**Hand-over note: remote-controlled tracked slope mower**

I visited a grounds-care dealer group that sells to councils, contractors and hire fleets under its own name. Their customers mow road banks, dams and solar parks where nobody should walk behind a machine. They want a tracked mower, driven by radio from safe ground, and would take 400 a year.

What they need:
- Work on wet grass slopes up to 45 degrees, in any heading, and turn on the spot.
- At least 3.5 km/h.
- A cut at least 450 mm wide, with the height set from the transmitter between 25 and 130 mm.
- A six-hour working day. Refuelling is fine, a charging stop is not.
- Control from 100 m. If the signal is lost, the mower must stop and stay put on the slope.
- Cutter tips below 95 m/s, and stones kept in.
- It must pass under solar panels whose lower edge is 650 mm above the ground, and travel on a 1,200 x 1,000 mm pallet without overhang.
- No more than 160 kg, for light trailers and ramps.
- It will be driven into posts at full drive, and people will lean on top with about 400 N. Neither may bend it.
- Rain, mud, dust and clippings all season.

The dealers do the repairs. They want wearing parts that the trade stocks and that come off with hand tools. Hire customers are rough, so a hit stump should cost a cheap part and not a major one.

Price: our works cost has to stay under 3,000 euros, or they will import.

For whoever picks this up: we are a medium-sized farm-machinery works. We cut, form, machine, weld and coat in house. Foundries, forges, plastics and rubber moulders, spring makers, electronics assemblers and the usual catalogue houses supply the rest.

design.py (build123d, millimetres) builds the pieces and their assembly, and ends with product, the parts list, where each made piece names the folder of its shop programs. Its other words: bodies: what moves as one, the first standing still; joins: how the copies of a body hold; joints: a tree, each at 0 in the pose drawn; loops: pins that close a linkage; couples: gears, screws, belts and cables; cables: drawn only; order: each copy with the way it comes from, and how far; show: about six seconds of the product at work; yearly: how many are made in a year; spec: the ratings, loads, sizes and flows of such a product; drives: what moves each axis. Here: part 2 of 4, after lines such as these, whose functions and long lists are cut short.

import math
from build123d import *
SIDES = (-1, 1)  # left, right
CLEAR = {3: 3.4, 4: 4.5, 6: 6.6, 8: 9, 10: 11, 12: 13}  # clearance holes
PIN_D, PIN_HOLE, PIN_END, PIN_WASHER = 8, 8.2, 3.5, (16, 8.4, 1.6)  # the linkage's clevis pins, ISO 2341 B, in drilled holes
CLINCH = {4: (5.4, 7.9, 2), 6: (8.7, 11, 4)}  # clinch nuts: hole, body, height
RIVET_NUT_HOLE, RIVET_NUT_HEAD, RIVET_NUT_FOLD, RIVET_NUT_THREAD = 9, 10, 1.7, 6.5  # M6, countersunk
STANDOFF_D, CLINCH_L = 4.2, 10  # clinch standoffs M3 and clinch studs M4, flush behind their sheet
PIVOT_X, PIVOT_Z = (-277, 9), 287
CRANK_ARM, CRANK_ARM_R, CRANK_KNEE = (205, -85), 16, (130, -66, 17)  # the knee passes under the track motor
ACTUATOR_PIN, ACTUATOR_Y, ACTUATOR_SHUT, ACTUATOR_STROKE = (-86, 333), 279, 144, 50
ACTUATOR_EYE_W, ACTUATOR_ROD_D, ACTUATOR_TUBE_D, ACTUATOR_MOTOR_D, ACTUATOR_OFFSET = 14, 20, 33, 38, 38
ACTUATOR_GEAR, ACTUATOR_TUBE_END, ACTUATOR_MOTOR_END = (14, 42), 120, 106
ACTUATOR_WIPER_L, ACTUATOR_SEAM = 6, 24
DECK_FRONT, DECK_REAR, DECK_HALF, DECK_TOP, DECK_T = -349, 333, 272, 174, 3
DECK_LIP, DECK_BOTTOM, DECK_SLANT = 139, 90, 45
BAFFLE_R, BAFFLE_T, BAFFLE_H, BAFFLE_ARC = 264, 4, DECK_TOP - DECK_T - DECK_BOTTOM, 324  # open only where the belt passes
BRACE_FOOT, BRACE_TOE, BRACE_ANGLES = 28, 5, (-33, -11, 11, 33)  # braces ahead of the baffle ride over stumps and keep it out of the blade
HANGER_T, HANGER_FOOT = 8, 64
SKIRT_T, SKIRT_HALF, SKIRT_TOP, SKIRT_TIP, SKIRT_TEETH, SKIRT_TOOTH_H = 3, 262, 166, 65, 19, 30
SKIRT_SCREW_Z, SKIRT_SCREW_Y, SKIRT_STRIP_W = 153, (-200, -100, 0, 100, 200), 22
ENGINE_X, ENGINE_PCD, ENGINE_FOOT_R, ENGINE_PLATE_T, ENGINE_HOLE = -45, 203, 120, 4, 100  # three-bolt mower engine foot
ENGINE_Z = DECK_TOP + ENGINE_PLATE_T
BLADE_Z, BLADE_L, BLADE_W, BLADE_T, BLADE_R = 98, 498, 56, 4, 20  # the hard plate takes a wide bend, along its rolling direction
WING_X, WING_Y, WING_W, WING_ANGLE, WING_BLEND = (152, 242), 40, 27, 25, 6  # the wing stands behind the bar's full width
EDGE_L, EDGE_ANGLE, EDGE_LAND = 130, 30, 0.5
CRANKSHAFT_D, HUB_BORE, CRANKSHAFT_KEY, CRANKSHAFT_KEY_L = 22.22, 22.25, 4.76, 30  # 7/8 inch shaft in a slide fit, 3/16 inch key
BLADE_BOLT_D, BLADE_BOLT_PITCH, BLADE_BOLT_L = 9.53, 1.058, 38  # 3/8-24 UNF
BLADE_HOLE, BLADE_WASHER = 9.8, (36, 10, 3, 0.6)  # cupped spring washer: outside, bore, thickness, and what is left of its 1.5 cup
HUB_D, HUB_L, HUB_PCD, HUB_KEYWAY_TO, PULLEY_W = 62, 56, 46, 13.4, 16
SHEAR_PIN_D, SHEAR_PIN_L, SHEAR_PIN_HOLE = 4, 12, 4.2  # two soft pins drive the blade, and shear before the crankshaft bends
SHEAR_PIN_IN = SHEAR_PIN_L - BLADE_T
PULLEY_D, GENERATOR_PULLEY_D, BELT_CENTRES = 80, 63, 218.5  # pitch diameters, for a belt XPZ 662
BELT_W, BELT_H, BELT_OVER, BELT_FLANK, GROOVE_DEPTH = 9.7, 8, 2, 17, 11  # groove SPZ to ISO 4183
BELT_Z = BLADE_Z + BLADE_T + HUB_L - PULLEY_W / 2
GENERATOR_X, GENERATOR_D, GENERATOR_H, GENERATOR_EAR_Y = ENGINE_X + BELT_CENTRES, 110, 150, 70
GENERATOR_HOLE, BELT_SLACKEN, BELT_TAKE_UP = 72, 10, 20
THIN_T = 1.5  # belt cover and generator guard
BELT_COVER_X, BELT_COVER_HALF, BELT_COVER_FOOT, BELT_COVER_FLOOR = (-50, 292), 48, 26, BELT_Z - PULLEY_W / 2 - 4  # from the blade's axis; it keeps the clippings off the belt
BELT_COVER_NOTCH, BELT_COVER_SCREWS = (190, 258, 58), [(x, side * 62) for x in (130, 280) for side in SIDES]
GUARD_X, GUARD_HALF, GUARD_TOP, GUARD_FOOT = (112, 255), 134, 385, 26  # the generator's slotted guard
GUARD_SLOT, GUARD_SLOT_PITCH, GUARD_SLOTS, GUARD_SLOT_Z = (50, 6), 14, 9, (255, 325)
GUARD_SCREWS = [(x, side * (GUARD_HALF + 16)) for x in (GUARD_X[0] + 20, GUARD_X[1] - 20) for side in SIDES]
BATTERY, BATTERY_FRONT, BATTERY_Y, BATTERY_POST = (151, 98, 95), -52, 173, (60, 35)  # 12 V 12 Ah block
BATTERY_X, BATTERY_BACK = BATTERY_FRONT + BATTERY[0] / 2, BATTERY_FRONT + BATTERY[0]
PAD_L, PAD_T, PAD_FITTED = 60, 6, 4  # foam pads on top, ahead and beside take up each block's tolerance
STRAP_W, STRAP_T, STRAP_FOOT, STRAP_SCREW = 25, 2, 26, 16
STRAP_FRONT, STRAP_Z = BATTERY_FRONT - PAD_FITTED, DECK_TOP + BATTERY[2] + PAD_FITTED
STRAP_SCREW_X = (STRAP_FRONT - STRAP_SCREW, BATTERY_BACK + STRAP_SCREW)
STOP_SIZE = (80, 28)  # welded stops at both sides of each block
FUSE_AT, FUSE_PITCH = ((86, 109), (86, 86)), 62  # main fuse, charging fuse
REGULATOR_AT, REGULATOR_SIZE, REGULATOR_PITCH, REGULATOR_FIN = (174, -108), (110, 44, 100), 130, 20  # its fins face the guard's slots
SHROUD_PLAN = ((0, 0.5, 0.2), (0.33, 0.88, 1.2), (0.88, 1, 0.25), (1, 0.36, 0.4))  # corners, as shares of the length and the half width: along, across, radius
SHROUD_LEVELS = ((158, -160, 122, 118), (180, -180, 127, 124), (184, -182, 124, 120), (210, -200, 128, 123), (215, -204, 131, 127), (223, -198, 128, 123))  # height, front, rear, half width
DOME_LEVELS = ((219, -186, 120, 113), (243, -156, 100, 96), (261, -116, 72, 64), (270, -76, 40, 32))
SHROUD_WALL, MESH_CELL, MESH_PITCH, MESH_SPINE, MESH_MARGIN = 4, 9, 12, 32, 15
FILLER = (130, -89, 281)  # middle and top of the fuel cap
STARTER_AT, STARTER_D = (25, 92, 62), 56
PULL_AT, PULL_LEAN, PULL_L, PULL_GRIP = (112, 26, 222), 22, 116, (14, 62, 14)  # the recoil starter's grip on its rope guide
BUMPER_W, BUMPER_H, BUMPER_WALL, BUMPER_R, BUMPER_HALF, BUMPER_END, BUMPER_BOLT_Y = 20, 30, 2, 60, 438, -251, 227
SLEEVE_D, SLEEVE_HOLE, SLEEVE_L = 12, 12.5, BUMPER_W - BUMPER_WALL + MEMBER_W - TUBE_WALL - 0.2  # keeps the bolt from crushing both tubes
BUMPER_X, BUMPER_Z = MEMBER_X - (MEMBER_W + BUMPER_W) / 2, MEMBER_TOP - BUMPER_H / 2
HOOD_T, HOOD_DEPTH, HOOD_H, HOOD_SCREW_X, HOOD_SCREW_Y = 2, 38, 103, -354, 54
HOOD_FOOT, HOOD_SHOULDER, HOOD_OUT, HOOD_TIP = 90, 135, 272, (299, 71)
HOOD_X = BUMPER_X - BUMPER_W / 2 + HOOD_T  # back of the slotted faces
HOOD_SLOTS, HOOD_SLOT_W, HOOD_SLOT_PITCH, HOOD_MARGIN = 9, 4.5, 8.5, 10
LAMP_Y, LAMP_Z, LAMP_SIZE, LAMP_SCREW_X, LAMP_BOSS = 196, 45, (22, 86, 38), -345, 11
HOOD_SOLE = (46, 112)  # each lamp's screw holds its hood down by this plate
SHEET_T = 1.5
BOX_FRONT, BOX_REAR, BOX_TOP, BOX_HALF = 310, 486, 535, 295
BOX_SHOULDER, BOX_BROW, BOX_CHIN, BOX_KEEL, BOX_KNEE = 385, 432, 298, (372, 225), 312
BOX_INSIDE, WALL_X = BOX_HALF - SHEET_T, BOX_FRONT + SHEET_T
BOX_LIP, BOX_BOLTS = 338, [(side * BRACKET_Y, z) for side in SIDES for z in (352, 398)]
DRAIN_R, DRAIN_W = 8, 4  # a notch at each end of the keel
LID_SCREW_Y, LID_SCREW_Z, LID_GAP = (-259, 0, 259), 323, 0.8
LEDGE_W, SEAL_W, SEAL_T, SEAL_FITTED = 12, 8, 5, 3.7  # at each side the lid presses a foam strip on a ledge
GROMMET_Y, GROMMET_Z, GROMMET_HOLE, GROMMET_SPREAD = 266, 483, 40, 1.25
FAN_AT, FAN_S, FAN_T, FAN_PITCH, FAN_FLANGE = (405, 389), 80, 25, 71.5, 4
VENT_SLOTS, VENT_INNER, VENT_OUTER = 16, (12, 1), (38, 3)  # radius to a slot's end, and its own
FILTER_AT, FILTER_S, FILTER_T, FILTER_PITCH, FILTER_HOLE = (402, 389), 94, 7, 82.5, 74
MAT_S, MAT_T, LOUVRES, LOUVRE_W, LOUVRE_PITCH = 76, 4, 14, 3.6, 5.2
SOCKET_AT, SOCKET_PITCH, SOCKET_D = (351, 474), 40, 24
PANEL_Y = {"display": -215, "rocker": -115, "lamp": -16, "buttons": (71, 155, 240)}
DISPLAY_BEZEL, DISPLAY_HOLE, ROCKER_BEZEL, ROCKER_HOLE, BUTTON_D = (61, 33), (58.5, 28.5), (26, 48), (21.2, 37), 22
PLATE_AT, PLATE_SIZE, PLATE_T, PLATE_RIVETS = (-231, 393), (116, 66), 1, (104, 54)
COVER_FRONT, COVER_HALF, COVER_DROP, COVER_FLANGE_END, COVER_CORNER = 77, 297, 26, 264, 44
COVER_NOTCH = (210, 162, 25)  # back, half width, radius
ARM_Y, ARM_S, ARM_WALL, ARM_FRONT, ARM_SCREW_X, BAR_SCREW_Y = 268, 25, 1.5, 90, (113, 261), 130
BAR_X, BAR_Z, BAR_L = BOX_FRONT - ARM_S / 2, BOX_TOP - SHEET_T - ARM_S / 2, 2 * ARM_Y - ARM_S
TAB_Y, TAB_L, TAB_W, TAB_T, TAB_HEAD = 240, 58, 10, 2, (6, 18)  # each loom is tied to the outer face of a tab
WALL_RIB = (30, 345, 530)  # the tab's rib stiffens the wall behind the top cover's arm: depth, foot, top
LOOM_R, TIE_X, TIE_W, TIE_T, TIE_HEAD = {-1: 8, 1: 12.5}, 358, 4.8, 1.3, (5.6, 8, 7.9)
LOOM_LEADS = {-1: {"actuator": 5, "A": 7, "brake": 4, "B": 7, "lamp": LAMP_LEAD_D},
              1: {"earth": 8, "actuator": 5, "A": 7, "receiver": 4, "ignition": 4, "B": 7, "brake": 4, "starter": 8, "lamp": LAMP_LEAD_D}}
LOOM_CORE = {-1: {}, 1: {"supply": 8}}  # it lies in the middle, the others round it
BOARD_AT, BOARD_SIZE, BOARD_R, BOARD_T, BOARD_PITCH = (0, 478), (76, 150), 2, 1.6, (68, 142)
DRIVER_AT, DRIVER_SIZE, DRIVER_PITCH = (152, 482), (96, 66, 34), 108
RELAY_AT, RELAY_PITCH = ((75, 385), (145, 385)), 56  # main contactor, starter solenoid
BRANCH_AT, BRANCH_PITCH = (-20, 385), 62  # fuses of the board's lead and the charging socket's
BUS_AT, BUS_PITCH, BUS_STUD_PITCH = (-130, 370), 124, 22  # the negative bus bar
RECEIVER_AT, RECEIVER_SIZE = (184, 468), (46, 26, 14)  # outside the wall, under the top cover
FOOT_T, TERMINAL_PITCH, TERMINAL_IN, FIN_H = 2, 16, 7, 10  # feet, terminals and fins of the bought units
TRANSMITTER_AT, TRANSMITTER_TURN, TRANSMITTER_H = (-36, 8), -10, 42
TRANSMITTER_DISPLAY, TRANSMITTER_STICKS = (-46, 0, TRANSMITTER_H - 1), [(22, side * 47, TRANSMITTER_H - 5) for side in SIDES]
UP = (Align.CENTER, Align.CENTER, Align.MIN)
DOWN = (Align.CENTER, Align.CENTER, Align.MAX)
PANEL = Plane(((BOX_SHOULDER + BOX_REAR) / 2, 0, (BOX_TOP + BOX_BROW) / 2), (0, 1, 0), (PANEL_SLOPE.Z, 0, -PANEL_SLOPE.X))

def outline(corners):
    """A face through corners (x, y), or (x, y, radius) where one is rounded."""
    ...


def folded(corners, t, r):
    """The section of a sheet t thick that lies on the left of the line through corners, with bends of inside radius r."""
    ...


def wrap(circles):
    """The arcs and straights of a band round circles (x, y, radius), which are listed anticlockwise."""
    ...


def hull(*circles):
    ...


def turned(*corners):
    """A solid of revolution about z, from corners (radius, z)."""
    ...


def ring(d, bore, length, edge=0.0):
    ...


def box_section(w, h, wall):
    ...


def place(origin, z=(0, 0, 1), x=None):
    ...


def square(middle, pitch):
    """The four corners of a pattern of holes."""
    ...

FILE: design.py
def make_actuator_case():
    """Rear pin at the origin along y, the rod toward +z, the motor at +x."""
    plan = outline([(-19, -19, 7), (ACTUATOR_OFFSET + 20, -19, 17), (ACTUATOR_OFFSET + 20, 19, 17), (-19, 19, 7)])
    with BuildPart() as case:
        with BuildSketch(Plane.XY.offset(ACTUATOR_GEAR[0])):
            add(plan)
        extrude(amount=ACTUATOR_GEAR[1] - ACTUATOR_GEAR[0])
        fillet(case.edges().group_by(Axis.Z)[0], 3)
        with BuildSketch(Plane.XY.offset(ACTUATOR_SEAM)):  # the seam of the gear cover, and its screws
            add(offset(plan, 1, mode=Mode.PRIVATE))
            add(offset(plan, -0.6, mode=Mode.PRIVATE), mode=Mode.SUBTRACT)
        extrude(amount=0.8, mode=Mode.SUBTRACT)
        with Locations(*[(x, y, ACTUATOR_GEAR[0]) for x in (-11, 22, ACTUATOR_OFFSET + 8) for y in (-11.5, 11.5)]):
            Cylinder(2.8, 2, align=DOWN)
        with Locations(*[(ACTUATOR_OFFSET / 2 - 2, y, ACTUATOR_GEAR[1]) for y in (-15, 15)]):
            Cylinder(2.8, 2.5, align=UP)
        with BuildSketch(Plane.XY.offset(ACTUATOR_GEAR[1])):
            RectangleRounded(ACTUATOR_TUBE_D, ACTUATOR_TUBE_D, 13)
            Circle(ACTUATOR_ROD_D / 2 + 0.05, mode=Mode.SUBTRACT)
        extrude(amount=ACTUATOR_TUBE_END - ACTUATOR_GEAR[1])
        with Locations((ACTUATOR_OFFSET, 0)):
            add(turned((0, ACTUATOR_GEAR[1]), (ACTUATOR_MOTOR_D / 2 - 0.5, ACTUATOR_GEAR[1]), (ACTUATOR_MOTOR_D / 2 - 0.5, ACTUATOR_MOTOR_END, 4), (6, ACTUATOR_MOTOR_END), (6, ACTUATOR_MOTOR_END + 4, 2), (0, ACTUATOR_MOTOR_END + 4)))
        with BuildSketch(Plane.XZ):
            add(outline([(-10, -10, 9.5), (10, -10, 9.5), (10, ACTUATOR_GEAR[0]), (-10, ACTUATOR_GEAR[0])]))
            Circle(PIN_D / 2 + 0.1, mode=Mode.SUBTRACT)
        extrude(amount=ACTUATOR_EYE_W / 2, both=True)
    return case.part


def make_actuator_wiper():
    with BuildPart() as wiper:
        with BuildSketch(Plane.XY.offset(ACTUATOR_TUBE_END)):
            RectangleRounded(ACTUATOR_TUBE_D, ACTUATOR_TUBE_D, 13)
        extrude(amount=ACTUATOR_WIPER_L)
        fillet(wiper.edges().group_by(Axis.Z)[-1], 2)
        Cylinder(ACTUATOR_ROD_D / 2 + 0.05, ACTUATOR_SHUT, align=UP, mode=Mode.SUBTRACT)
    return wiper.part


def make_actuator_rod():
    with BuildPart() as rod:
        with Locations((0, 0, 10)):
            Cylinder(ACTUATOR_ROD_D / 2, ACTUATOR_SHUT - ACTUATOR_GEAR[1] + 9.5, align=DOWN)
        chamfer(rod.edges().group_by(Axis.Z)[-1], 1.5)
        Cylinder(PIN_D / 2 + 0.1, 2 * ACTUATOR_ROD_D, rotation=(90, 0, 0), mode=Mode.SUBTRACT)
    return rod.part


# ---------------------------------------------------------------- deck, engine and blade

STRAP_SCREWS = [(x, side * BATTERY_Y) for side in SIDES for x in STRAP_SCREW_X]
REGULATOR_SCREWS = [(REGULATOR_AT[0] + end * REGULATOR_PITCH / 2, REGULATOR_AT[1]) for end in SIDES]
FUSE_SCREWS = [(x + end * FUSE_PITCH / 2, y) for x, y in FUSE_AT for end in SIDES]


def make_deck():
    """About the blade's axis, at the heights of the product."""
    front, rear, corner = DECK_FRONT - ENGINE_X, DECK_REAR - ENGINE_X, 2 * DECK_T + 2
    wall_top = DECK_TOP - corner
    with BuildPart() as deck:
        with BuildSketch(Plane.XZ):  # top with the front and rear lips
            add(folded([(rear, DECK_LIP), (rear, DECK_TOP), (front, DECK_TOP), (front, DECK_LIP)], DECK_T, DECK_T))
        extrude(amount=DECK_HALF - 2 * DECK_T - 1, both=True)
        with BuildSketch(Plane.YZ.offset(front + corner)):
            add(folded([(DECK_HALF, wall_top), (DECK_HALF, DECK_TOP), (-DECK_HALF, DECK_TOP), (-DECK_HALF, wall_top)], DECK_T, DECK_T))
        extrude(amount=rear - front - 2 * corner)
        with BuildSketch(Plane.XZ.offset(-DECK_HALF), Plane.XZ.offset(DECK_HALF - DECK_T)):  # side walls
            add(outline([(front, wall_top), (front, DECK_LIP), (front + DECK_SLANT, DECK_BOTTOM, 10), (rear - DECK_SLANT, DECK_BOTTOM, 10), (rear, DECK_LIP), (rear, wall_top)]))
        extrude(amount=DECK_T)
        with BuildSketch(Plane.XY.offset(DECK_TOP)):
            Circle(ENGINE_HOLE / 2)
            with PolarLocations(ENGINE_PCD / 2, 3):
                Circle(CLEAR[8] / 2)
            with Locations((BELT_CENTRES + (BELT_TAKE_UP - BELT_SLACKEN) / 2, 0)):  # the generator slides to tension its belt
                SlotCenterToCenter(BELT_SLACKEN + BELT_TAKE_UP, GENERATOR_HOLE)
                with GridLocations(0, 2 * GENERATOR_EAR_Y, 1, 2):
                    SlotCenterToCenter(BELT_SLACKEN + BELT_TAKE_UP, CLEAR[8])
            with Locations(*[(x - ENGINE_X, y) for x, y in GUARD_SCREWS + STRAP_SCREWS + REGULATOR_SCREWS], *BELT_COVER_SCREWS):
                Circle(CLINCH[6][0] / 2)
            with Locations(*[(x - ENGINE_X, y) for x, y in FUSE_SCREWS]):
                Circle(CLINCH[4][0] / 2)
        extrude(amount=-DECK_T, mode=Mode.SUBTRACT)
        with Locations(*[place((x, y, SKIRT_SCREW_Z), (way, 0, 0)) for x, way in ((front, -1), (rear, 1)) for y in SKIRT_SCREW_Y]):
            Hole(CLEAR[6] / 2, DECK_T)
    return deck.part


def make_baffle():
    """The wall round the blade, rolled from a strip."""
    with BuildPart() as baffle:
        with BuildSketch(Plane.XZ):
            with Locations((BAFFLE_R, 0)):
                Rectangle(BAFFLE_T, BAFFLE_H, align=Align.MIN)
        revolve(axis=Axis.Z, revolution_arc=BAFFLE_ARC)
    return baffle.part


def make_baffle_brace():
    with BuildPart() as brace:
        with BuildSketch():
            add(outline([(0, 0), (BRACE_TOE, 0, 3), (BRACE_FOOT, BAFFLE_H), (0, BAFFLE_H)]))
        extrude(amount=BAFFLE_T / 2, both=True)
    return brace.part


def make_battery_stop():
    long, high = STOP_SIZE
    with BuildPart() as stop:
        with BuildSketch():
            add(outline([(-long / 2, 0), (long / 2, 0), (long / 2, high, 6), (-long / 2, high, 6)]))
        extrude(amount=DECK_T / 2, both=True)
    return stop.part


def make_battery_strap():
    """A hat over the block, screwed to the deck at both feet."""
    with BuildPart() as strap:
        with BuildSketch(Plane.XZ):
            add(folded([(STRAP_FRONT - STRAP_FOOT, DECK_TOP), (STRAP_FRONT, DECK_TOP), (STRAP_FRONT, STRAP_Z), (BATTERY_BACK, STRAP_Z), (BATTERY_BACK, DECK_TOP), (BATTERY_BACK + STRAP_FOOT, DECK_TOP)], STRAP_T, STRAP_T))
        extrude(amount=STRAP_W / 2, both=True)
        with Locations(*[(x, 0, DECK_TOP + STRAP_T) for x in STRAP_SCREW_X]):
            Hole(CLEAR[6] / 2, STRAP_T)
    return strap.part


def make_battery_pad():
    with BuildPart() as pad:
        Box(PAD_L, STRAP_W, PAD_T, align=DOWN)
    return pad.part


def make_engine_plate():
    with BuildPart() as plate:
        with BuildSketch():
            Circle(ENGINE_FOOT_R)
            Circle(ENGINE_HOLE / 2, mode=Mode.SUBTRACT)
            with PolarLocations(ENGINE_PCD / 2, 3):
                Circle(CLEAR[8] / 2, mode=Mode.SUBTRACT)
        extrude(amount=ENGINE_PLATE_T)
    return plate.part


def make_hanger():
    low = DECK_TOP - PIVOT_Z - CRANK_ARM[1]
    with BuildPart() as hanger:
        with BuildSketch():
            add(outline([(-HANGER_FOOT / 2, low), (HANGER_FOOT / 2, low), (12, CRANK_ARM_R, 14), (-12, CRANK_ARM_R, 14)]))
            Circle(CLEAR[12] / 2, mode=Mode.SUBTRACT)
        extrude(amount=HANGER_T / 2, both=True)
    return hanger.part


def make_skirt():
    with BuildPart() as skirt:
        with BuildSketch():
            add(outline(skirt_corners()))
            with Locations(*[(y, 0) for y in SKIRT_SCREW_Y]):
                Circle(CLEAR[6] / 2, mode=Mode.SUBTRACT)
        extrude(amount=SKIRT_T / 2, both=True)
    return skirt.part


def skirt_corners():
    pitch, tip = 2 * SKIRT_HALF / SKIRT_TEETH, SKIRT_TIP - SKIRT_SCREW_Z
    root, top = tip + SKIRT_TOOTH_H, SKIRT_TOP - SKIRT_SCREW_Z
    teeth = [(-SKIRT_HALF + (k + part) * pitch, z) for k in range(SKIRT_TEETH) for part, z in ((0.08, root), (0.4, tip), (0.6, tip), (0.92, root))]
    return [(teeth[0][0], top), *teeth, (teeth[-1][0], top)]


def make_skirt_strip():
    with BuildPart() as strip:
        with BuildSketch():
            RectangleRounded(2 * SKIRT_HALF - 10, SKIRT_STRIP_W, 3)
            with Locations(*[(y, 0) for y in SKIRT_SCREW_Y]):
                Circle(CLINCH[6][0] / 2, mode=Mode.SUBTRACT)
        extrude(amount=DECK_T / 2, both=True)
    return strip.part


def make_generator_guard():
    foot = GUARD_HALF + GUARD_FOOT
    with BuildPart() as guard:
        with BuildSketch(Plane.YZ.offset(GUARD_X[0])):
            add(folded([(-foot, DECK_TOP), (-GUARD_HALF, DECK_TOP), (-GUARD_HALF, GUARD_TOP), (GUARD_HALF, GUARD_TOP), (GUARD_HALF, DECK_TOP), (foot, DECK_TOP)], THIN_T, THIN_T))
        extrude(amount=GUARD_X[1] - GUARD_X[0])
        with BuildSketch(Plane.XZ):
            with Locations(*[(sum(GUARD_X) / 2, z) for z in GUARD_SLOT_Z]):
                with GridLocations(GUARD_SLOT_PITCH, 0, GUARD_SLOTS, 1):
                    SlotOverall(*GUARD_SLOT, rotation=90)
        extrude(amount=foot, both=True, mode=Mode.SUBTRACT)
        with Locations(*[(x, y, DECK_TOP + THIN_T) for x, y in GUARD_SCREWS]):
            Hole(CLEAR[6] / 2, THIN_T)
    return guard.part


def make_belt_cover():
    """A pan closed at both ends, which drains at its corners. About the blade's axis, at the heights of the product."""
    half, foot, top, floor = BELT_COVER_HALF, BELT_COVER_HALF + BELT_COVER_FOOT, DECK_TOP - DECK_T, BELT_COVER_FLOOR
    (front, rear), corner, wall_top = BELT_COVER_X, 2 * THIN_T + 1, top - 0.5
    with BuildPart() as cover:
        with BuildSketch(Plane.YZ.offset(front)):  # floor, sides and feet
            add(folded([(foot, top), (half, top), (half, floor), (-half, floor), (-half, top), (-foot, top)], THIN_T, THIN_T))
        extrude(amount=rear - front)
        with Locations(*[(x, 0, floor) for x in BELT_COVER_X]):
            Box(2 * corner, 2 * foot, 2 * corner, mode=Mode.SUBTRACT)
        with BuildSketch(Plane.XZ):  # the ends, folded up from the floor
            add(folded([(front, floor + corner), (front, floor - THIN_T), (rear, floor - THIN_T), (rear, floor + corner)], THIN_T, THIN_T))
        extrude(amount=half - corner, both=True)
        with BuildSketch(Plane.YZ.offset(front), Plane.YZ.offset(rear - THIN_T)):
            with Locations((0, floor + corner)):
                Rectangle(2 * half - THIN_T, wall_top - floor - corner, align=(Align.CENTER, Align.MIN))
        extrude(amount=THIN_T)
        with BuildSketch(Plane.XY.offset(top)):  # a socket reaches the generator's bolts
            start, end, inner = BELT_COVER_NOTCH
            with Locations(*[((start + end) / 2, side * foot) for side in SIDES]):
                RectangleRounded(end - start, 2 * (foot - inner), 5)
        extrude(amount=-THIN_T, mode=Mode.SUBTRACT)
        with Locations((0, 0, floor)):
            Hole(HUB_D / 2 + 1.5, THIN_T)
        with Locations(*[(x, y, top) for x, y in BELT_COVER_SCREWS]):
            Hole(CLEAR[6] / 2, THIN_T)
    return cover.part


def pulley_rim(d, z):
    """The corners of a pulley's rim for a belt XPZ, from below upward; d is the pitch diameter."""
    top, floor = d / 2 + BELT_OVER, BELT_W / 2 - GROOVE_DEPTH * math.tan(math.radians(BELT_FLANK))
    return [(top, z - PULLEY_W / 2), (top, z - BELT_W / 2), (top - GROOVE_DEPTH, z - floor), (top - GROOVE_DEPTH, z + floor), (top, z + BELT_W / 2), (top, z + PULLEY_W / 2)]


def make_blade_hub():
    bore = HUB_BORE / 2
    with BuildPart() as hub:
        add(turned((bore + 0.5, 0), (HUB_D / 2 - 1, 0), (HUB_D / 2, 1), (HUB_D / 2, HUB_L - PULLEY_W), *pulley_rim(PULLEY_D, HUB_L - PULLEY_W / 2), (bore + 0.5, HUB_L), (bore, HUB_L - 0.5), (bore, 0.5)))
        Box(HUB_KEYWAY_TO, CRANKSHAFT_KEY, HUB_L, align=(Align.MIN, Align.CENTER, Align.MIN), mode=Mode.SUBTRACT)
        with GridLocations(0, HUB_PCD, 1, 2):
            Cylinder(SHEAR_PIN_D / 2, SHEAR_PIN_IN + 2, align=UP, mode=Mode.SUBTRACT)
    return hub.part


def make_blade():
    """It turns clockwise seen from above: at each end a ground edge leads and a wing trails."""
    tip, half, rise = BLADE_L / 2, BLADE_W / 2, math.radians(WING_ANGLE)
    (root, out), bend = WING_X, WING_Y - (BLADE_R + BLADE_T) * math.tan(rise / 2)
    bevel = (BLADE_T - EDGE_LAND) / math.tan(math.radians(EDGE_ANGLE))
    with BuildPart() as blade:
        with BuildSketch():
            end = [(tip, -half), (tip, half - WING_BLEND, WING_BLEND), (out, half, WING_BLEND), (out, bend), (root, bend), (root, half, WING_BLEND)]
            add(outline(end + [(-c[0], -c[1], *c[2:]) for c in end]))
            Circle(BLADE_HOLE / 2, mode=Mode.SUBTRACT)
            with GridLocations(HUB_PCD, 0, 2, 1):
                Circle(SHEAR_PIN_HOLE / 2, mode=Mode.SUBTRACT)
        extrude(amount=BLADE_T)
        wing = extrude(Plane.YZ.offset(root) * folded([(bend - 1, 0), (WING_Y, 0), (WING_Y + WING_W * math.cos(rise), WING_W * math.sin(rise))], BLADE_T, BLADE_R), amount=out - root, mode=Mode.PRIVATE)
        edge = extrude(Plane.YZ.offset(tip - EDGE_L) * outline([(-half, EDGE_LAND), (bevel - half, BLADE_T), (-half, BLADE_T)]), amount=EDGE_L, mode=Mode.PRIVATE)
        with PolarLocations(0, 2):
            add(wing)
            add(edge, mode=Mode.SUBTRACT)
    return blade.part


def make_blade_washer():
    d, bore, t, cup = BLADE_WASHER
    return turned((bore / 2, cup), (bore, cup), (d / 2 - 2, 0), (d / 2, 0), (d / 2, t), (d / 2 - 2, t), (bore, cup + t), (bore / 2, cup + t))


def make_belt():
    low = BELT_W / 2 - BELT_H * math.tan(math.radians(BELT_FLANK))
    with BuildPart() as belt:
        with BuildSketch(Plane((-PULLEY_D / 2, 0, 0), (-1, 0, 0), (0, 1, 0))):
            add(outline([(BELT_OVER, -BELT_W / 2), (BELT_OVER, BELT_W / 2), (BELT_OVER - BELT_H, low), (BELT_OVER - BELT_H, -low)]))
        sweep(path=Wire(wrap([(0, 0, PULLEY_D / 2), (BELT_CENTRES, 0, GENERATOR_PULLEY_D / 2)])))
    return belt.part


# The bought engine: 224 cc four-stroke, vertical shaft, electric start
CRANKCASE_R, CRANKCASE_H, CRANK_JOURNAL = 92, 150, 28
CRANK_SHOULDER = BLADE_Z + BLADE_T + HUB_L - ENGINE_Z  # the centre bolt draws blade and hub against this face
CRANK_END = CRANK_SHOULDER - 46  # the shaft ends inside the hub
CRANK_KEY_Z, CRANK_KEY_SEAT = CRANK_END + 24, 2.6


def make_engine_block():
    with BuildPart() as block:
        add(turned((0, -8), (24, -8), (24, 0), (ENGINE_FOOT_R - 5, 0), (ENGINE_FOOT_R - 5, 20, 4), (CRANKCASE_R, 20, 4), (CRANKCASE_R, 52), (CRANKCASE_R + 5, 52), (CRANKCASE_R + 5, 60),
                   (CRANKCASE_R, 60), (CRANKCASE_R, CRANKCASE_H, 12), (0, CRANKCASE_H)))
        with Locations((-140, 0, 86)):  # cylinder and head
            Box(124, 72, 76)
            with GridLocations(10, 0, 11, 1):
                Box(3.5, 104, 100)
        with BuildSketch(Plane((-202, 0, 86), (0, 1, 0), (-1, 0, 0))):  # rocker cover
            RectangleRounded(84, 92, 18)
        extrude(amount=28, taper=12)
        with Locations((-150, -76, 92)):  # carburettor
            Box(44, 76, 46)
        with Locations((-150, 64, 80)):  # exhaust stub
            Cylinder(14, 50, rotation=(90, 0, 0))
        with Locations(STARTER_AT):  # starter motor
            Cylinder(STARTER_D / 2, 86, align=UP)
        with Locations((10, -104, 96)):  # governor and automatic choke
            Box(96, 34, 50)
        with Locations(*[(x, y, CRANKCASE_H - 30) for x, y in square((0, 0), (120, 140))]):  # posts for the shroud
            Cylinder(8, SHROUD_LEVELS[0][0] - CRANKCASE_H + 30, align=UP)
        Cylinder(CRANK_JOURNAL / 2 + 0.03, 4 * CRANKCASE_H, mode=Mode.SUBTRACT)
        with PolarLocations(ENGINE_PCD / 2, 3):
            Cylinder(8 / 2, 18, align=UP, mode=Mode.SUBTRACT)  # M8
    return block.part


def shroud_plan(z, front, rear, half, inset=0.0):
    front, rear, half = front + inset, rear - inset, half - inset
    side = [(front + a * (rear - front), b * half, r * half) for a, b, r in SHROUD_PLAN]
    return outline(side + [(x, -y, r) for x, y, r in side[::-1]]).moved(Pos(0, 0, z))


def make_engine_shroud():
    foot, brim = SHROUD_LEVELS[0][0], SHROUD_LEVELS[-1][0]
    field = shroud_plan(0, *DOME_LEVELS[0][1:], MESH_MARGIN)
    cells = [(DOME_LEVELS[0][1] + (k + row % 2 / 2) * MESH_PITCH, MESH_SPINE + row * MESH_PITCH * math.sqrt(3) / 2) for row in range(7) for k in range(23)]
    with BuildPart() as pull:  # the recoil starter's grip on its rope guide
        with Locations((0, 0, PULL_L)):
            Box(*PULL_GRIP)
        fillet(pull.edges(), 5)
        add(turned((0, -12), (9, -12), (6, PULL_L - 50), (8, PULL_L - 48), (5, PULL_L - 44), (6.5, PULL_L), (0, PULL_L)))
    with BuildPart() as shroud:
        loft([shroud_plan(*level) for level in SHROUD_LEVELS], ruled=True)
        loft([shroud_plan(*level) for level in DOME_LEVELS])
        with Locations((0, 0, foot)):  # room for the flywheel, and the air's way to it
            Cylinder(84, brim - foot - 2, align=UP, mode=Mode.SUBTRACT)
        loft([shroud_plan(z - SHROUD_WALL, *sizes, SHROUD_WALL) for z, *sizes in DOME_LEVELS], mode=Mode.SUBTRACT)
        split(bisect_by=Plane.XZ, keep=Keep.BOTTOM)
        with BuildSketch(Plane.XY.offset(brim + 1)):  # honeycomb intake, and the slots along the spine
            with Locations(*[cell for cell in cells if field.is_inside(cell)]):
                RegularPolygon(MESH_CELL / 2, 6, major_radius=False, rotation=30)
            with Locations((-108, 0)):
                with GridLocations(16, 0, 4, 1):
                    Rectangle(10, 16)
        extrude(amount=60, mode=Mode.SUBTRACT)
        mirror(about=Plane.XZ)
        with Locations(Pos(PULL_AT) * Rot(0, PULL_LEAN, 0)):
            add(pull.part)
    return shroud.part


def make_fuel_tank():
    x, y, top = FILLER
    with BuildPart() as tank:
        with BuildSketch(Plane.XY.offset(70)):
            add(outline([(CRANKCASE_R, -112, 14), (148, -112, 20), (148, 72, 20), (CRANKCASE_R, 72, 14)]))
        extrude(amount=SHROUD_LEVELS[0][0] - 70)
        fillet(tank.edges().group_by(Axis.Z)[0], 10)
        with Locations((x, y, 120)):
            Cylinder(13, top - 140, align=UP)
        with BuildSketch(Plane((x, y, top - 26))):  # ribbed cap
            Circle(27)
            with PolarLocations(29, 10):
                Circle(4, mode=Mode.SUBTRACT)
        extrude(amount=26)
    return tank.part


def make_air_cleaner():
    with BuildPart() as cleaner:
        with Locations((-135, -114, 110)):
            Box(136, 84, 116, align=(Align.CENTER, Align.MAX, Align.CENTER))
        fillet(cleaner.edges(), 14)
        with Locations((-135, -156, 168)):
            with GridLocations(0, 14, 1, 4):
                Box(112, 5, 6, mode=Mode.SUBTRACT)
    return cleaner.part


def make_silencer():
    with BuildPart() as silencer:
        with Locations((-130, 89, 100)):
            Box(150, 106, 116, align=(Align.CENTER, Align.MIN, Align.CENTER))
        fillet(silencer.edges(), 14)
        with Locations((-130, 142, 158)):  # slots of the heat guard
            with GridLocations(62, 18, 2, 5):
                Box(52, 9, 8, mode=Mode.SUBTRACT)
        with Locations((-205, 142, 100), (-55, 142, 100)):
            with GridLocations(0, 18, 1, 5):
                Box(8, 9, 84, mode=Mode.SUBTRACT)
        with Locations(place((-130, 195, 100), (0, 1, 0))):
            with GridLocations(62, 20, 2, 4):
                Box(52, 11, 8, mode=Mode.SUBTRACT)
    return silencer.part


def make_crankshaft():
    end, journal, fly = CRANKSHAFT_D / 2 - 0.01, CRANK_JOURNAL / 2, CRANKCASE_H + 0.2
    with BuildPart() as shaft:
        add(turned((0, CRANK_END), (end - 0.8, CRANK_END), (end, CRANK_END + 0.8), (end, CRANK_SHOULDER), (journal, CRANK_SHOULDER), (journal, fly), (22, fly), (22, fly + 12), (80, fly + 12), (80, fly + 40), (0, fly + 40)))
        with Locations((0, 0, fly + 40)):  # the flywheel's fan
            with PolarLocations(60, 12):
                Box(38, 3, 18, align=UP)
        with BuildSketch(Plane((0, CRANKSHAFT_D / 2 - CRANK_KEY_SEAT, CRANK_KEY_Z), (0, 0, 1), (0, 1, 0))):
            SlotOverall(CRANKSHAFT_KEY_L, CRANKSHAFT_KEY)
        extrude(amount=CRANKSHAFT_KEY, mode=Mode.SUBTRACT)
        with Locations((0, 0, CRANK_END)):
            Cylinder(BLADE_BOLT_D / 2, BLADE_BOLT_L, align=UP, mode=Mode.SUBTRACT)
    return shaft.part


def make_generator_case():
    with BuildPart() as case:
        with BuildSketch():
            add(hull((0, -GENERATOR_EAR_Y, 12), (0, 0, GENERATOR_D / 2 + 1)))
            add(hull((0, GENERATOR_EAR_Y, 12), (0, 0, GENERATOR_D / 2 + 1)))
            with GridLocations(0, 2 * GENERATOR_EAR_Y, 1, 2):
                Circle(8 / 2, mode=Mode.SUBTRACT)  # M8
        extrude(amount=16)
        add(turned((0, 0), (GENERATOR_D / 2, 0), (GENERATOR_D / 2, GENERATOR_H, 10), (0, GENERATOR_H)))
        add(turned((0, 0), (7.53, 0), (7.53, 20), (33, 20), (33, GENERATOR_H - 20), (7.53, GENERATOR_H - 20), (7.53, GENERATOR_H - 5), (0, GENERATOR_H - 5)), mode=Mode.SUBTRACT)
    return case.part


def make_generator_rotor():
    groove = BELT_Z - DECK_TOP
    return turned((0, groove - PULLEY_W / 2), *pulley_rim(GENERATOR_PULLEY_D, groove), (7.5, groove + PULLEY_W / 2), (7.5, 20.2), (32, 20.2), (32, GENERATOR_H - 20.2), (7.5, GENERATOR_H - 20.2), (7.5, GENERATOR_H - 6), (0, GENERATOR_H - 6))


def make_transmitter():
    """The bought two-stick radio, face up, its display toward -x."""
    high = TRANSMITTER_H
    with BuildPart() as radio:
        with BuildSketch():
            add(outline([(-80, -72, 12), (40, -86, 30), (84, -56, 20), (84, 56, 20), (40, 86, 30), (-80, 72, 12)]))
        extrude(amount=high)
        fillet(radio.edges().group_by(Axis.Z)[-1] + radio.edges().group_by(Axis.Z)[0], 8)
        with Locations(TRANSMITTER_DISPLAY):
            Box(36, 64, 2, align=UP, mode=Mode.SUBTRACT)
        with Locations(*TRANSMITTER_STICKS):
            Cylinder(22, 10, align=UP, mode=Mode.SUBTRACT)
        with Locations((58, 0, high)):  # knob and toggle switches
            Cylinder(7, 9, align=UP)
            with GridLocations(0, 92, 1, 2):
                Cylinder(2, 16, align=UP)
        with Locations((-72, -60, 0), (-72, 60, 0)):  # grips
            Cylinder(11, high - 8, align=UP)
        with Locations((92, 0, 16)):  # carrying handle
            Box(26, 76, 8)
            Box(12, 60, 8, mode=Mode.SUBTRACT)
        with Locations((*TRANSMITTER_DISPLAY[:2], high)):  # keys beside the display
            with GridLocations(17, 90, 2, 2):
                Box(12, 14, 1.5, align=UP)
        with Locations((40, 0, high)):  # power slide and neck strap's eye
            Box(14, 8, 2, align=UP)
            with Locations((-24, 0)):
                Box(8, 3, 5, align=UP)
        with Locations(place((-10, -80, high / 2), (0, -1, 0))):  # charging jack
            Cylinder(3.5, 12, mode=Mode.SUBTRACT)
    return radio.part


def make_transmitter_stick():
    with BuildPart() as stick:
        Cylinder(21.5, 3, align=UP)
        Cylinder(2.5, 24, align=UP)
        with Locations((0, 0, 22)):
            Cylinder(4.5, 14, align=UP)
    return stick.part


def make_transmitter_display():
    with BuildPart() as display:
        Box(35, 63, 0.8, align=UP)
    return display.part

# ---------------------------------------------------------------- bumper and lamps

def make_bumper():
    back = BUMPER_END - BUMPER_X
    with BuildPart() as bumper:
        with BuildLine() as path:
            FilletPolyline((back, -BUMPER_HALF), (0, -BUMPER_HALF), (0, BUMPER_HALF), (back, BUMPER_HALF), radius=BUMPER_R)
        sweep(Plane((back, -BUMPER_HALF, 0), (0, 1, 0), (1, 0, 0)) * box_section(BUMPER_W, BUMPER_H, BUMPER_WALL), path.wire())
        with Locations(*[place((BUMPER_W / 2, side * BUMPER_BOLT_Y, 0), (1, 0, 0)) for side in SIDES]):
            CounterBoreHole(CLEAR[8] / 2, SLEEVE_HOLE / 2, 2 * BUMPER_WALL, BUMPER_W)
    return bumper.part


def make_bumper_plug():
    wide, high = BUMPER_W - 2 * BUMPER_WALL, BUMPER_H - 2 * BUMPER_WALL
    with BuildPart() as plug:
        with BuildSketch():
            RectangleRounded(BUMPER_W, BUMPER_H, BUMPER_WALL + 1)
        extrude(amount=4)
        fillet(plug.edges().group_by(Axis.Z)[-1], 1.5)
        Box(wide - 1, high - 1, 12, align=DOWN)
        with BuildSketch(*[Plane.XY.offset(-z) for z in (4, 7, 10)]):  # ribs
            RectangleRounded(wide + 0.6, high + 0.6, 1.3)
        extrude(amount=1)
        Box(wide - 4, high - 4, 12, align=DOWN, mode=Mode.SUBTRACT)
    return plug.part


def make_bumper_sleeve():
    return ring(SLEEVE_D, CLEAR[8], SLEEVE_L)


def make_hood_strip():
    half = [(HOOD_FOOT, 0), (HOOD_SHOULDER, HOOD_H - HOOD_T), (HOOD_OUT, HOOD_H - HOOD_T)]
    with BuildPart() as strip:
        with BuildSketch(Plane.YZ):
            add(folded([(-y, z) for y, z in half[::-1]] + half, HOOD_T, HOOD_T))
        extrude(amount=HOOD_DEPTH)
        with Locations(*[(HOOD_SCREW_X - HOOD_X, side * HOOD_SCREW_Y, HOOD_T) for side in SIDES]):
            Hole(CLEAR[6] / 2, HOOD_T)
    return strip.part


def make_hood_face():
    inner = lambda z: HOOD_FOOT - HOOD_T + (HOOD_SHOULDER - HOOD_FOOT) * z / HOOD_H
    outer = lambda z: min(HOOD_OUT + (HOOD_TIP[0] - HOOD_OUT) * z / HOOD_TIP[1], HOOD_OUT + (HOOD_TIP[0] - HOOD_OUT) * (HOOD_H - z) / (HOOD_H - HOOD_TIP[1]))
    with BuildPart() as face:
        with BuildSketch():
            add(outline([(inner(0), 0), (HOOD_OUT, 0, 2), (*HOOD_TIP, 3), (HOOD_OUT, HOOD_H), (inner(HOOD_H), HOOD_H, 3)]))
            for z in (HOOD_MARGIN + k * HOOD_SLOT_PITCH for k in range(HOOD_SLOTS)):
                with Locations(((inner(z) + outer(z)) / 2, z)):
                    SlotOverall(outer(z) - inner(z) - 2 * HOOD_MARGIN, HOOD_SLOT_W, mode=Mode.SUBTRACT)
        extrude(amount=HOOD_T / 2, both=True)
    return face.part


def make_hood_sole():
    long, wide = HOOD_SOLE
    with BuildPart() as sole:
        with BuildSketch():
            add(outline([(0, -wide / 2), (long, -wide / 2, 12), (long, wide / 2, 12), (0, wide / 2)]))
            with Locations((LAMP_SCREW_X - HOOD_X, 0)):
                Circle(CLEAR[6] / 2, mode=Mode.SUBTRACT)
        extrude(amount=HOOD_T)
    return sole.part


LAMP_BACK = -12  # from its screw


def lamp_window():
    with BuildSketch(Plane.YZ.offset(LAMP_BACK - LAMP_SIZE[0] + 2)) as window:
        with Locations((0, LAMP_Z)):
            RectangleRounded(LAMP_SIZE[1] - 6, LAMP_SIZE[2] - 6, 3)
    return window.sketch


def make_lamp_body():
    with BuildPart() as lamp:
        with BuildSketch(Plane.XZ):  # its own bracket
            add(folded([(LAMP_BACK, LAMP_Z + 10), (LAMP_BACK, 0), (9, 0)], FOOT_T, 1))
        extrude(amount=14, both=True)
        Cylinder(6.5, LAMP_BOSS, align=UP)
        Cylinder(6 / 2, LAMP_BOSS, align=UP, mode=Mode.SUBTRACT)  # M6
        with BuildSketch(Plane.YZ.offset(LAMP_BACK)):
            with Locations((0, LAMP_Z)):
                RectangleRounded(*LAMP_SIZE[1:], 5)
        extrude(amount=-LAMP_SIZE[0])
        extrude(lamp_window(), amount=-2, mode=Mode.SUBTRACT)
    return lamp.part


def make_lamp_lens():
    with BuildPart() as lens:
        extrude(lamp_window(), amount=-2)
        with BuildSketch(Plane.YZ.offset(LAMP_BACK - LAMP_SIZE[0])):  # a small lens for each LED
            with Locations((0, LAMP_Z)):
                with GridLocations(12.5, 10, 6, 3):
                    Circle(4)
        extrude(amount=-0.8)
    return lens.part


# ---------------------------------------------------------------- rear housing, at the product's x and z

UNIT_STUDS = [
    *[(side * DRIVER_AT[0] + end * DRIVER_PITCH / 2, DRIVER_AT[1]) for side in SIDES for end in SIDES],
    *[(BUS_AT[0] + end * BUS_PITCH / 2, BUS_AT[1]) for end in SIDES],
    *[(y, z + end * pitch / 2) for (y, z), pitch in (*[(at, RELAY_PITCH) for at in RELAY_AT], (BRANCH_AT, BRANCH_PITCH)) for end in SIDES],
]
BOARD_PILLARS = square(BOARD_AT, BOARD_PITCH[::-1])


def make_housing_tub():
    lip = BOX_REAR - SHEET_T
    with BuildPart() as tub:
        with BuildSketch(Plane.XZ):
            add(folded([(BOX_FRONT, BOX_TOP - SHEET_T), (BOX_FRONT, BOX_KNEE), BOX_KEEL, (lip, BOX_CHIN - 1), (lip, BOX_LIP)], SHEET_T, SHEET_T))
        extrude(amount=BOX_INSIDE, both=True)
        with BuildSketch(Plane.YZ.offset(BOX_FRONT)):
            with Locations(*BOX_BOLTS):
                Circle(CLEAR[8] / 2)
            with Locations(*[(side * GROMMET_Y, GROMMET_Z) for side in SIDES]):
                Circle(GROMMET_HOLE / 2)
            with Locations(*UNIT_STUDS):
                Circle(4 / 2)
            with Locations(*BOARD_PILLARS):
                Circle(STANDOFF_D / 2)
        extrude(amount=SHEET_T, mode=Mode.SUBTRACT)
        with Locations(*[place((lip, y, LID_SCREW_Z), (1, 0, 0)) for y in LID_SCREW_Y]):
            Hole(CLINCH[6][0] / 2, SHEET_T)
        with Locations(*[place((BOX_KEEL[0], side * BOX_INSIDE, BOX_KEEL[1] + 1.4), (0, -side, 0)) for side in SIDES]):
            Cylinder(DRAIN_R, DRAIN_W, align=UP, mode=Mode.SUBTRACT)
    return tub.part


def housing_side():
    return outline([(BOX_FRONT, BOX_TOP), (BOX_FRONT, BOX_KNEE, 4), (*BOX_KEEL, 4), (BOX_REAR, BOX_CHIN, 4), (BOX_REAR, BOX_BROW, 4), (BOX_SHOULDER, BOX_TOP, 4)])


def make_housing_side_left():
    with BuildPart() as side:
        with BuildSketch():
            add(housing_side())
            with Locations(FILTER_AT):
                Circle(FILTER_HOLE / 2, mode=Mode.SUBTRACT)
            with Locations(SOCKET_AT):
                Circle(SOCKET_D / 2 + 0.25, mode=Mode.SUBTRACT)
            with Locations(*square(FILTER_AT, FILTER_PITCH), *[(SOCKET_AT[0] + end * SOCKET_PITCH / 2, SOCKET_AT[1]) for end in SIDES]):
                Circle(CLEAR[4] / 2, mode=Mode.SUBTRACT)
        extrude(amount=SHEET_T / 2, both=True)
    return side.part


def make_housing_side_right():
    with BuildPart() as side:
        with BuildSketch():
            add(housing_side())
            with Locations(FAN_AT):
                with PolarLocations(0, VENT_SLOTS):
                    add(hull((VENT_INNER[0], 0, VENT_INNER[1]), (VENT_OUTER[0], 0, VENT_OUTER[1])), mode=Mode.SUBTRACT)
            with Locations(*square(FAN_AT, FAN_PITCH)):
                Circle(CLEAR[4] / 2, mode=Mode.SUBTRACT)
        extrude(amount=SHEET_T / 2, both=True)
    return side.part


def make_lid():
    tongue = BOX_FRONT - ARM_S
    with BuildPart() as lid:
        with BuildSketch(Plane.XZ):
            add(folded([(BOX_REAR, BOX_CHIN + 2), (BOX_REAR, BOX_BROW), (BOX_SHOULDER, BOX_TOP), (tongue, BOX_TOP)], SHEET_T, SHEET_T))
        extrude(amount=BOX_INSIDE - LID_GAP, both=True)
        with BuildSketch(Plane.XY.offset(BOX_TOP)):  # a tongue lies between the arms, under the top cover
            with Locations(*[(tongue, side * BOX_HALF) for side in SIDES]):
                RectangleRounded(2 * (ARM_S + LID_GAP), 2 * (BOX_HALF - ARM_Y + ARM_S / 2 + 1), 1)
            with Locations(*[(BAR_X, side * BAR_SCREW_Y) for side in SIDES]):
                Circle(CLEAR[6] / 2)
        extrude(amount=-SHEET_T, mode=Mode.SUBTRACT)
        with BuildSketch(PANEL):
            with Locations((PANEL_Y["display"], 0)):
                Rectangle(*DISPLAY_HOLE)
            with Locations((PANEL_Y["rocker"], 0)):
                Rectangle(*ROCKER_HOLE)
            with Locations(*[(y, 0) for y in (PANEL_Y["lamp"], *PANEL_Y["buttons"])]):
                Circle(BUTTON_D / 2 + 0.15)
        extrude(amount=-SHEET_T, mode=Mode.SUBTRACT)
        with BuildSketch(Plane.YZ.offset(BOX_REAR)):
            with Locations(*[(y, LID_SCREW_Z) for y in LID_SCREW_Y]):
                Circle(CLEAR[6] / 2)
            with Locations(*square(PLATE_AT, PLATE_RIVETS)):
                Circle(3.3 / 2)
        extrude(amount=-SHEET_T, mode=Mode.SUBTRACT)
    return lid.part


def make_data_plate():
    with BuildPart() as plate:
        with BuildSketch():
            RectangleRounded(*PLATE_SIZE, 3)
            with GridLocations(*PLATE_RIVETS, 2, 2):
                Circle(3.3 / 2, mode=Mode.SUBTRACT)
        extrude(amount=PLATE_T)
    return plate.part


COVER_SCREWS = [(x, side * y) for side in SIDES for x, y in (*[(x, ARM_Y) for x in ARM_SCREW_X], (BAR_X, BAR_SCREW_Y))]


def make_top_cover():
    """Its underside lies at z = 0."""
    bend, (back, notch, radius) = 2 * SHEET_T, COVER_NOTCH
    front, edge = COVER_FRONT + bend + 1, COVER_HALF - bend - 1
    half = [(BOX_FRONT, edge, COVER_CORNER), (front, edge), (front, notch), (back, notch, radius)]
    with BuildPart() as cover:
        with BuildSketch():
            add(outline(half + [(c[0], -c[1], *c[2:]) for c in half[::-1]]))
            with Locations(*COVER_SCREWS):
                Circle(CLEAR[6] / 2, mode=Mode.SUBTRACT)
        extrude(amount=SHEET_T)
        with BuildSketch(Plane.YZ.offset(front)):
            add(folded([(COVER_HALF, SHEET_T - COVER_DROP), (COVER_HALF, SHEET_T), (edge - 1, SHEET_T)], SHEET_T, SHEET_T))
        extrude(amount=COVER_FLANGE_END - front)
        with BuildSketch(Plane.XZ.offset(-edge)):
            add(folded([(front + 1, SHEET_T), (COVER_FRONT, SHEET_T), (COVER_FRONT, SHEET_T - COVER_DROP)], SHEET_T, SHEET_T))
        extrude(amount=edge - notch)
        mirror(about=Plane.XZ)
    return cover.part


def make_cover_arm():
    with BuildPart() as arm:
        extrude(Plane.YZ.offset(ARM_FRONT) * box_section(ARM_S, ARM_S, ARM_WALL), amount=BOX_FRONT - ARM_FRONT)
        with Locations(*[(x, 0, ARM_S / 2) for x in ARM_SCREW_X]):
            CounterSinkHole(RIVET_NUT_HOLE / 2, RIVET_NUT_HEAD / 2, 2 * ARM_WALL, 90)
    return arm.part


def make_cover_bar():
    with BuildPart() as bar:
        extrude(Plane.XZ * box_section(ARM_S, ARM_S, ARM_WALL), amount=BAR_L / 2, both=True)
        with Locations(*[(0, side * BAR_SCREW_Y, ARM_S / 2) for side in SIDES]):
            CounterSinkHole(RIVET_NUT_HOLE / 2, RIVET_NUT_HEAD / 2, 2 * ARM_WALL, 90)
    return bar.part


def make_wall_rib():
    """From the front wall, about the loom's height."""
    deep, foot, top = WALL_RIB
    neck = TAB_L - TAB_HEAD[0]
    half = [(deep, TAB_W / 2, 3), (neck, TAB_W / 2, 1), (neck, TAB_HEAD[1] / 2, 2), (TAB_L, TAB_HEAD[1] / 2, 2)]
    tab = [(c[0], -c[1], *c[2:]) for c in half] + half[::-1]
    with BuildPart() as rib:
        with BuildSketch():
            add(outline([(0, foot - GROMMET_Z), (8, foot - GROMMET_Z), (deep, -40, 20), *tab, (deep, top - GROMMET_Z, 8), (0, top - GROMMET_Z)]))
        extrude(amount=TAB_T / 2, both=True)
    return rib.part


def lid_line(inset):
    """The corners of the lid's section from the tub's lip to its front wall, so far inside the lid's outer face."""
    lean = math.atan2(BOX_REAR - BOX_SHOULDER, BOX_TOP - BOX_BROW)
    return [(BOX_REAR - inset, BOX_LIP), (BOX_REAR - inset, BOX_BROW - inset * math.tan(lean / 2)),
            (BOX_SHOULDER - inset * math.tan(math.pi / 4 - lean / 2), BOX_TOP - inset), (WALL_X, BOX_TOP - inset)]


def make_lid_ledge():
    with BuildPart() as ledge:
        with BuildSketch(Plane.XZ):
            add(folded(lid_line(SHEET_T + SEAL_FITTED), SHEET_T, SHEET_T))
        extrude(amount=LEDGE_W / 2, both=True)
    return ledge.part


def make_lid_seal():
    with BuildPart() as seal:
        with BuildSketch(Plane.XZ):
            add(folded(lid_line(SHEET_T + SEAL_FITTED - SEAL_T), SEAL_T, 2 * SHEET_T))
        extrude(amount=SEAL_W / 2, both=True)
    return seal.part


def make_control_board():
    with BuildPart() as board:
        with BuildSketch():
            RectangleRounded(*BOARD_SIZE, BOARD_R)
            with GridLocations(*BOARD_PITCH, 2, 2):
                Circle(3.2 / 2, mode=Mode.SUBTRACT)
        extrude(amount=BOARD_T)
    return board.part


# ---------------------------------------------------------------- bought electrics

def make_battery():
    with BuildPart() as battery:
        Box(*BATTERY, align=UP)
        fillet(battery.edges(), 3)
        with Locations(*[(BATTERY_POST[0], end * BATTERY_POST[1], BATTERY[2]) for end in SIDES]):  # minus, plus
            Cylinder(6, 6, align=UP)
    return battery.part


def unit_foot(pitch, wide, screw=4):
    with BuildPart() as foot:
        with BuildSketch():
            RectangleRounded(pitch + 2.5 * screw, wide, 3)
            with GridLocations(pitch, 0, 2, 1):
                Circle(CLEAR[screw] / 2, mode=Mode.SUBTRACT)
        extrude(amount=FOOT_T)
    return foot.part


def make_motor_driver():
    """A potted case with cooling fins, and a row of terminals along its +y edge."""
    long, wide, high = DRIVER_SIZE
    with BuildPart() as unit:
        add(unit_foot(DRIVER_PITCH, wide))
        Box(long, wide, high - FIN_H, align=UP)
        with Locations((0, -8, high - FIN_H)):
            with GridLocations(7, 0, int(long / 7), 1):
                Box(2, wide - 16, FIN_H, align=UP)
        with Locations((0, wide / 2 - TERMINAL_IN, high - FIN_H)):
            with GridLocations(TERMINAL_PITCH, 0, 5, 1):
                Cylinder(4, FIN_H, align=UP)
    return unit.part


def make_regulator():
    """A sealed case on edge, with upright fins toward -y and five terminals on top."""
    long, wide, high = REGULATOR_SIZE
    with BuildPart() as unit:
        add(unit_foot(REGULATOR_PITCH, wide, 6))
        with Locations((0, REGULATOR_FIN / 2)):
            Box(long, wide - REGULATOR_FIN, high, align=UP)
        with GridLocations(9, 0, int(long / 9) + 1, 1):
            Box(2, wide, high, align=UP)
        with Locations((0, REGULATOR_FIN / 2, high)):
            with GridLocations(TERMINAL_PITCH, 0, 5, 1):
                Cylinder(4, FIN_H, align=UP)
    return unit.part


RELAY_H, RELAY_STUD = 62, 11


def make_solenoid_relay():
    with BuildPart() as relay:
        add(unit_foot(RELAY_PITCH, 22))
        Cylinder(17, 36, align=UP)
        with BuildSketch(Plane.XY.offset(36)):
            RectangleRounded(38, 38, 5)
        extrude(amount=14)
        with Locations(*[(end * RELAY_STUD, 0, 50) for end in SIDES]):
            Cylinder(3, RELAY_H - 50, align=UP)
        with Locations((0, 13, 50)):  # the coil's plug
            Box(10, 6, 6, align=UP)
    return relay.part


FUSE_H, FUSE_STUD, BRANCH_STUD = 24, 15, 18


def make_fuse_holder():
    with BuildPart() as holder:
        add(unit_foot(FUSE_PITCH, 20))
        Box(48, 20, 14, align=UP)
        with Locations((0, 0, 14)):
            Box(16, 12, 7, align=UP)
            with GridLocations(2 * FUSE_STUD, 0, 2, 1):
                Cylinder(2.5, FUSE_H - 14, align=UP)
    return holder.part


def make_branch_fuses():
    """Two blade fuses on one feed stud, each with its own outlet."""
    with BuildPart() as block:
        add(unit_foot(BRANCH_PITCH, 36))
        Box(48, 36, 14, align=UP)
        with Locations((0, 0, 14)):
            with GridLocations(0, 18, 1, 2):
                Box(19, 5, 12, align=UP)
            with Locations((-BRANCH_STUD, 0), *[(BRANCH_STUD, side * 9) for side in SIDES]):
                Cylinder(2.5, FUSE_H - 14, align=UP)
    return block.part


def make_bus_bar():
    with BuildPart() as bar:
        add(unit_foot(BUS_PITCH, 22))
        Box(BUS_PITCH - 14, 22, 14, align=UP)
        with Locations((0, 0, 14)):
            with GridLocations(BUS_STUD_PITCH, 0, 5, 1):
                Cylinder(3, FUSE_H - 14, align=UP)
    return bar.part


def make_receiver():
    with BuildPart() as receiver:
        Box(*RECEIVER_SIZE, align=UP)
        fillet(receiver.edges().filter_by(Axis.Z), 3)
    return receiver.part


def make_fan_frame():
    with BuildPart() as frame:
        with BuildSketch(Plane.XY, Plane.XY.offset(FAN_T - FAN_FLANGE)):
            RectangleRounded(FAN_S, FAN_S, 3.5)
            with GridLocations(FAN_PITCH, FAN_PITCH, 2, 2):
                Circle(4.3 / 2, mode=Mode.SUBTRACT)
        extrude(amount=FAN_FLANGE)
        Cylinder(FAN_S / 2 - 0.2, FAN_T, align=UP)
        Cylinder(FAN_S / 2 - 1.8, FAN_T, align=UP, mode=Mode.SUBTRACT)
        Cylinder(17.5, 3, align=UP)
        with PolarLocations(0, 2, angular_range=180):
            Box(FAN_S - 2, 4, 3, align=UP)
    return frame.part


def make_fan_rotor():
    with BuildPart() as rotor:
        with Locations((0, 0, 3)):
            Cylinder(17.5, FAN_T - 4, align=UP)
        with Locations((0, 0, 14)):
            with PolarLocations(25, 7):
                Box(21, 22, 1.2, rotation=(45, 0, 0))
    return rotor.part


def make_air_filter():
    with BuildPart() as guard:
        with BuildSketch():
            RectangleRounded(FILTER_S, FILTER_S, 5)
            with GridLocations(FILTER_PITCH, FILTER_PITCH, 2, 2):
                Circle(CLEAR[4] / 2, mode=Mode.SUBTRACT)
        extrude(amount=FILTER_T)
        chamfer(guard.edges().group_by(Axis.Z)[-1].filter_by(lambda e: e.geom_type == GeomType.LINE or e.radius > 4), 1)
        with GridLocations(0, LOUVRE_PITCH, 1, LOUVRES):
            Box(FILTER_PITCH - 10, LOUVRE_W, 2 * FILTER_T, mode=Mode.SUBTRACT)
        add(make_filter_mat(), mode=Mode.SUBTRACT)
    return guard.part


def make_filter_mat():
    with BuildPart() as mat:
        with BuildSketch():
            RectangleRounded(MAT_S, MAT_S, 6)
        extrude(amount=MAT_T)
    return mat.part


def make_charging_socket():
    with BuildPart() as socket:
        with BuildSketch():
            RectangleRounded(SOCKET_PITCH + 11, 28, 8)
            with GridLocations(SOCKET_PITCH, 0, 2, 1):
                Circle(CLEAR[4] / 2, mode=Mode.SUBTRACT)
        extrude(amount=3)
        with BuildSketch():  # hinged cap
            RectangleRounded(30, 27, 5)
        extrude(amount=8)
        Cylinder(SOCKET_D / 2, 22, align=DOWN)
    return socket.part


def snap_in(bezel, hole, high, deep):
    """A panel device that snaps into a rectangular hole by two sprung barbs."""
    wide, tall = hole[0] - 0.3, hole[1] - 0.3
    with BuildPart() as device:
        with BuildSketch():
            RectangleRounded(*bezel, 2)
        extrude(amount=high)
        Box(wide, tall, deep, align=DOWN)
        with BuildSketch(Plane.YZ):
            for end in SIDES:
                add(outline([(end * (tall / 2 - 1), -SHEET_T), (end * (tall / 2 + 0.65), -SHEET_T), (end * (tall / 2 - 1), -deep)]))
        extrude(amount=4, both=True)
        with Locations(*[(0, end * (tall / 2 - 2), -0.5) for end in SIDES]):  # room behind the barbs
            Box(wide, 1.6, deep - 2.5, align=DOWN, mode=Mode.SUBTRACT)
    return device.part


def make_battery_display():
    with BuildPart() as display:
        add(snap_in(DISPLAY_BEZEL, DISPLAY_HOLE, 2, 14))
        with Locations((0, 3, 2)):
            Box(40, 15, 1, mode=Mode.SUBTRACT)
        with Locations((4, -10, 2), (16, -10, 2)):
            Cylinder(2.5, 1)
    return display.part


def make_light_switch():
    with BuildPart() as switch:
        add(snap_in(ROCKER_BEZEL, ROCKER_HOLE, 3, 26))
        with BuildSketch(Plane.YZ):
            add(outline([(-21, 3), (21, 3), (20, 16, 2), (0, 10, 30), (-20, 8, 2)]))
        extrude(amount=10.5, both=True)
    return switch.part


BUTTON_DEPTH, SIGNAL_DEPTH = 32, 40


def make_push_button():
    return turned((0, -BUTTON_DEPTH), (10, -BUTTON_DEPTH), (10, -16), (BUTTON_D / 2, -16), (BUTTON_D / 2, 0), (12.5, 0), (12.5, 1.4), (11.7, 2.2), (8.8, 2.2), (8.8, 1.2), (8.5, 1.2), (8.5, 2.5), (0, 2.5))


def make_power_lamp():
    return turned((0, -SIGNAL_DEPTH), (10, -SIGNAL_DEPTH), (10, -16), (BUTTON_D / 2, -16), (BUTTON_D / 2, 0), (14.5, 0), (14.5, 6), (0, 6))


def make_power_lamp_lens():
    return turned((0, 6), (13.5, 6), (13.5, 14, 4), (0, 14))


def make_panel_nut():
    with BuildPart() as part:
        with BuildSketch():
            RegularPolygon(12.5, 6, major_radius=False)
            Circle(BUTTON_D / 2, mode=Mode.SUBTRACT)
        extrude(amount=3)
    return part.part


def lanes(side):
    """Each lead of a loom with its diameter and its place in the tied bundle: outward, upward."""
    leads, radius = LOOM_LEADS[side], LOOM_R[side]
    spans = [math.asin(d / (2 * radius - d)) for d in leads.values()]
    turns = [360 * (sum(spans[:k]) + span / 2) / sum(spans) for k, span in enumerate(spans)]
    return {**{name: (d, Vector()) for name, d in LOOM_CORE[side].items()}, **{name: (d, Vector(radius - d / 2, 0).rotate(Axis.Z, turn)) for (name, d), turn in zip(leads.items(), turns)}}


def grommet(side):
    """A flange inside the wall, a cone that is pushed through it, and a membrane that closes round each lead."""
    neck = GROMMET_HOLE / 2
    with BuildPart() as part:
        add(turned((0, 3), (neck + 4, 3, 1), (neck + 4, 0), (neck, 0), (neck, -SHEET_T), (neck + 1.5, -SHEET_T), (neck - 1, -SHEET_T - 5), (neck - 3, -SHEET_T - 5), (neck - 3, 0), (0, 0)))
        for d, at in lanes(side).values():
            with Locations((side * at.X * GROMMET_SPREAD, at.Y * GROMMET_SPREAD, 3)):
                Hole(d / 2, 3)
    return part.part


# ---------------------------------------------------------------- standard parts

HEXAGON = {4: (7, 2.8, 3.2, 5), 6: (10, 4, 5.2, 7), 8: (13, 5.3, 6.8, 9.2), 10: (16, 6.4, 8.4, 11.4), 12: (18, 7.5, 10.8, 14.4), BLADE_BOLT_D: (14.3, 6)}  # across flats; head, nut, lock nut
FLANGE_HEAD = {6: (10, 6.6, 14.2, 1.1), 8: (13, 8.1, 18, 1.2)}  # DIN 6921: across flats, height, flange and its edge
PAN_HEAD = {3: (5.6, 2.4), 4: (8, 3.1)}
CAP_HEAD = {6: (10, 5, 3.3)}  # ISO 4762: head, socket across flats and its depth


def hexagon(flats, high):
    with BuildPart() as part:
        with BuildSketch():
            RegularPolygon(flats / 2, 6, major_radius=False)
        extrude(amount=high)
        add(turned((0, 0), (flats / 2, 0), (flats * 0.6, flats * 0.08), (flats * 0.6, high - flats * 0.08), (flats / 2, high), (0, high)), mode=Mode.INTERSECT)
    return part.part


def shank(d, length):
    return turned((0, 0), (d / 2, 0), (d / 2, 0.1 * d - length), (0.4 * d, -length), (0, -length))


def hex_bolt(d, length):
    with BuildPart() as bolt:
        add(hexagon(*HEXAGON[d][:2]))
        add(shank(d, length))
    return bolt.part
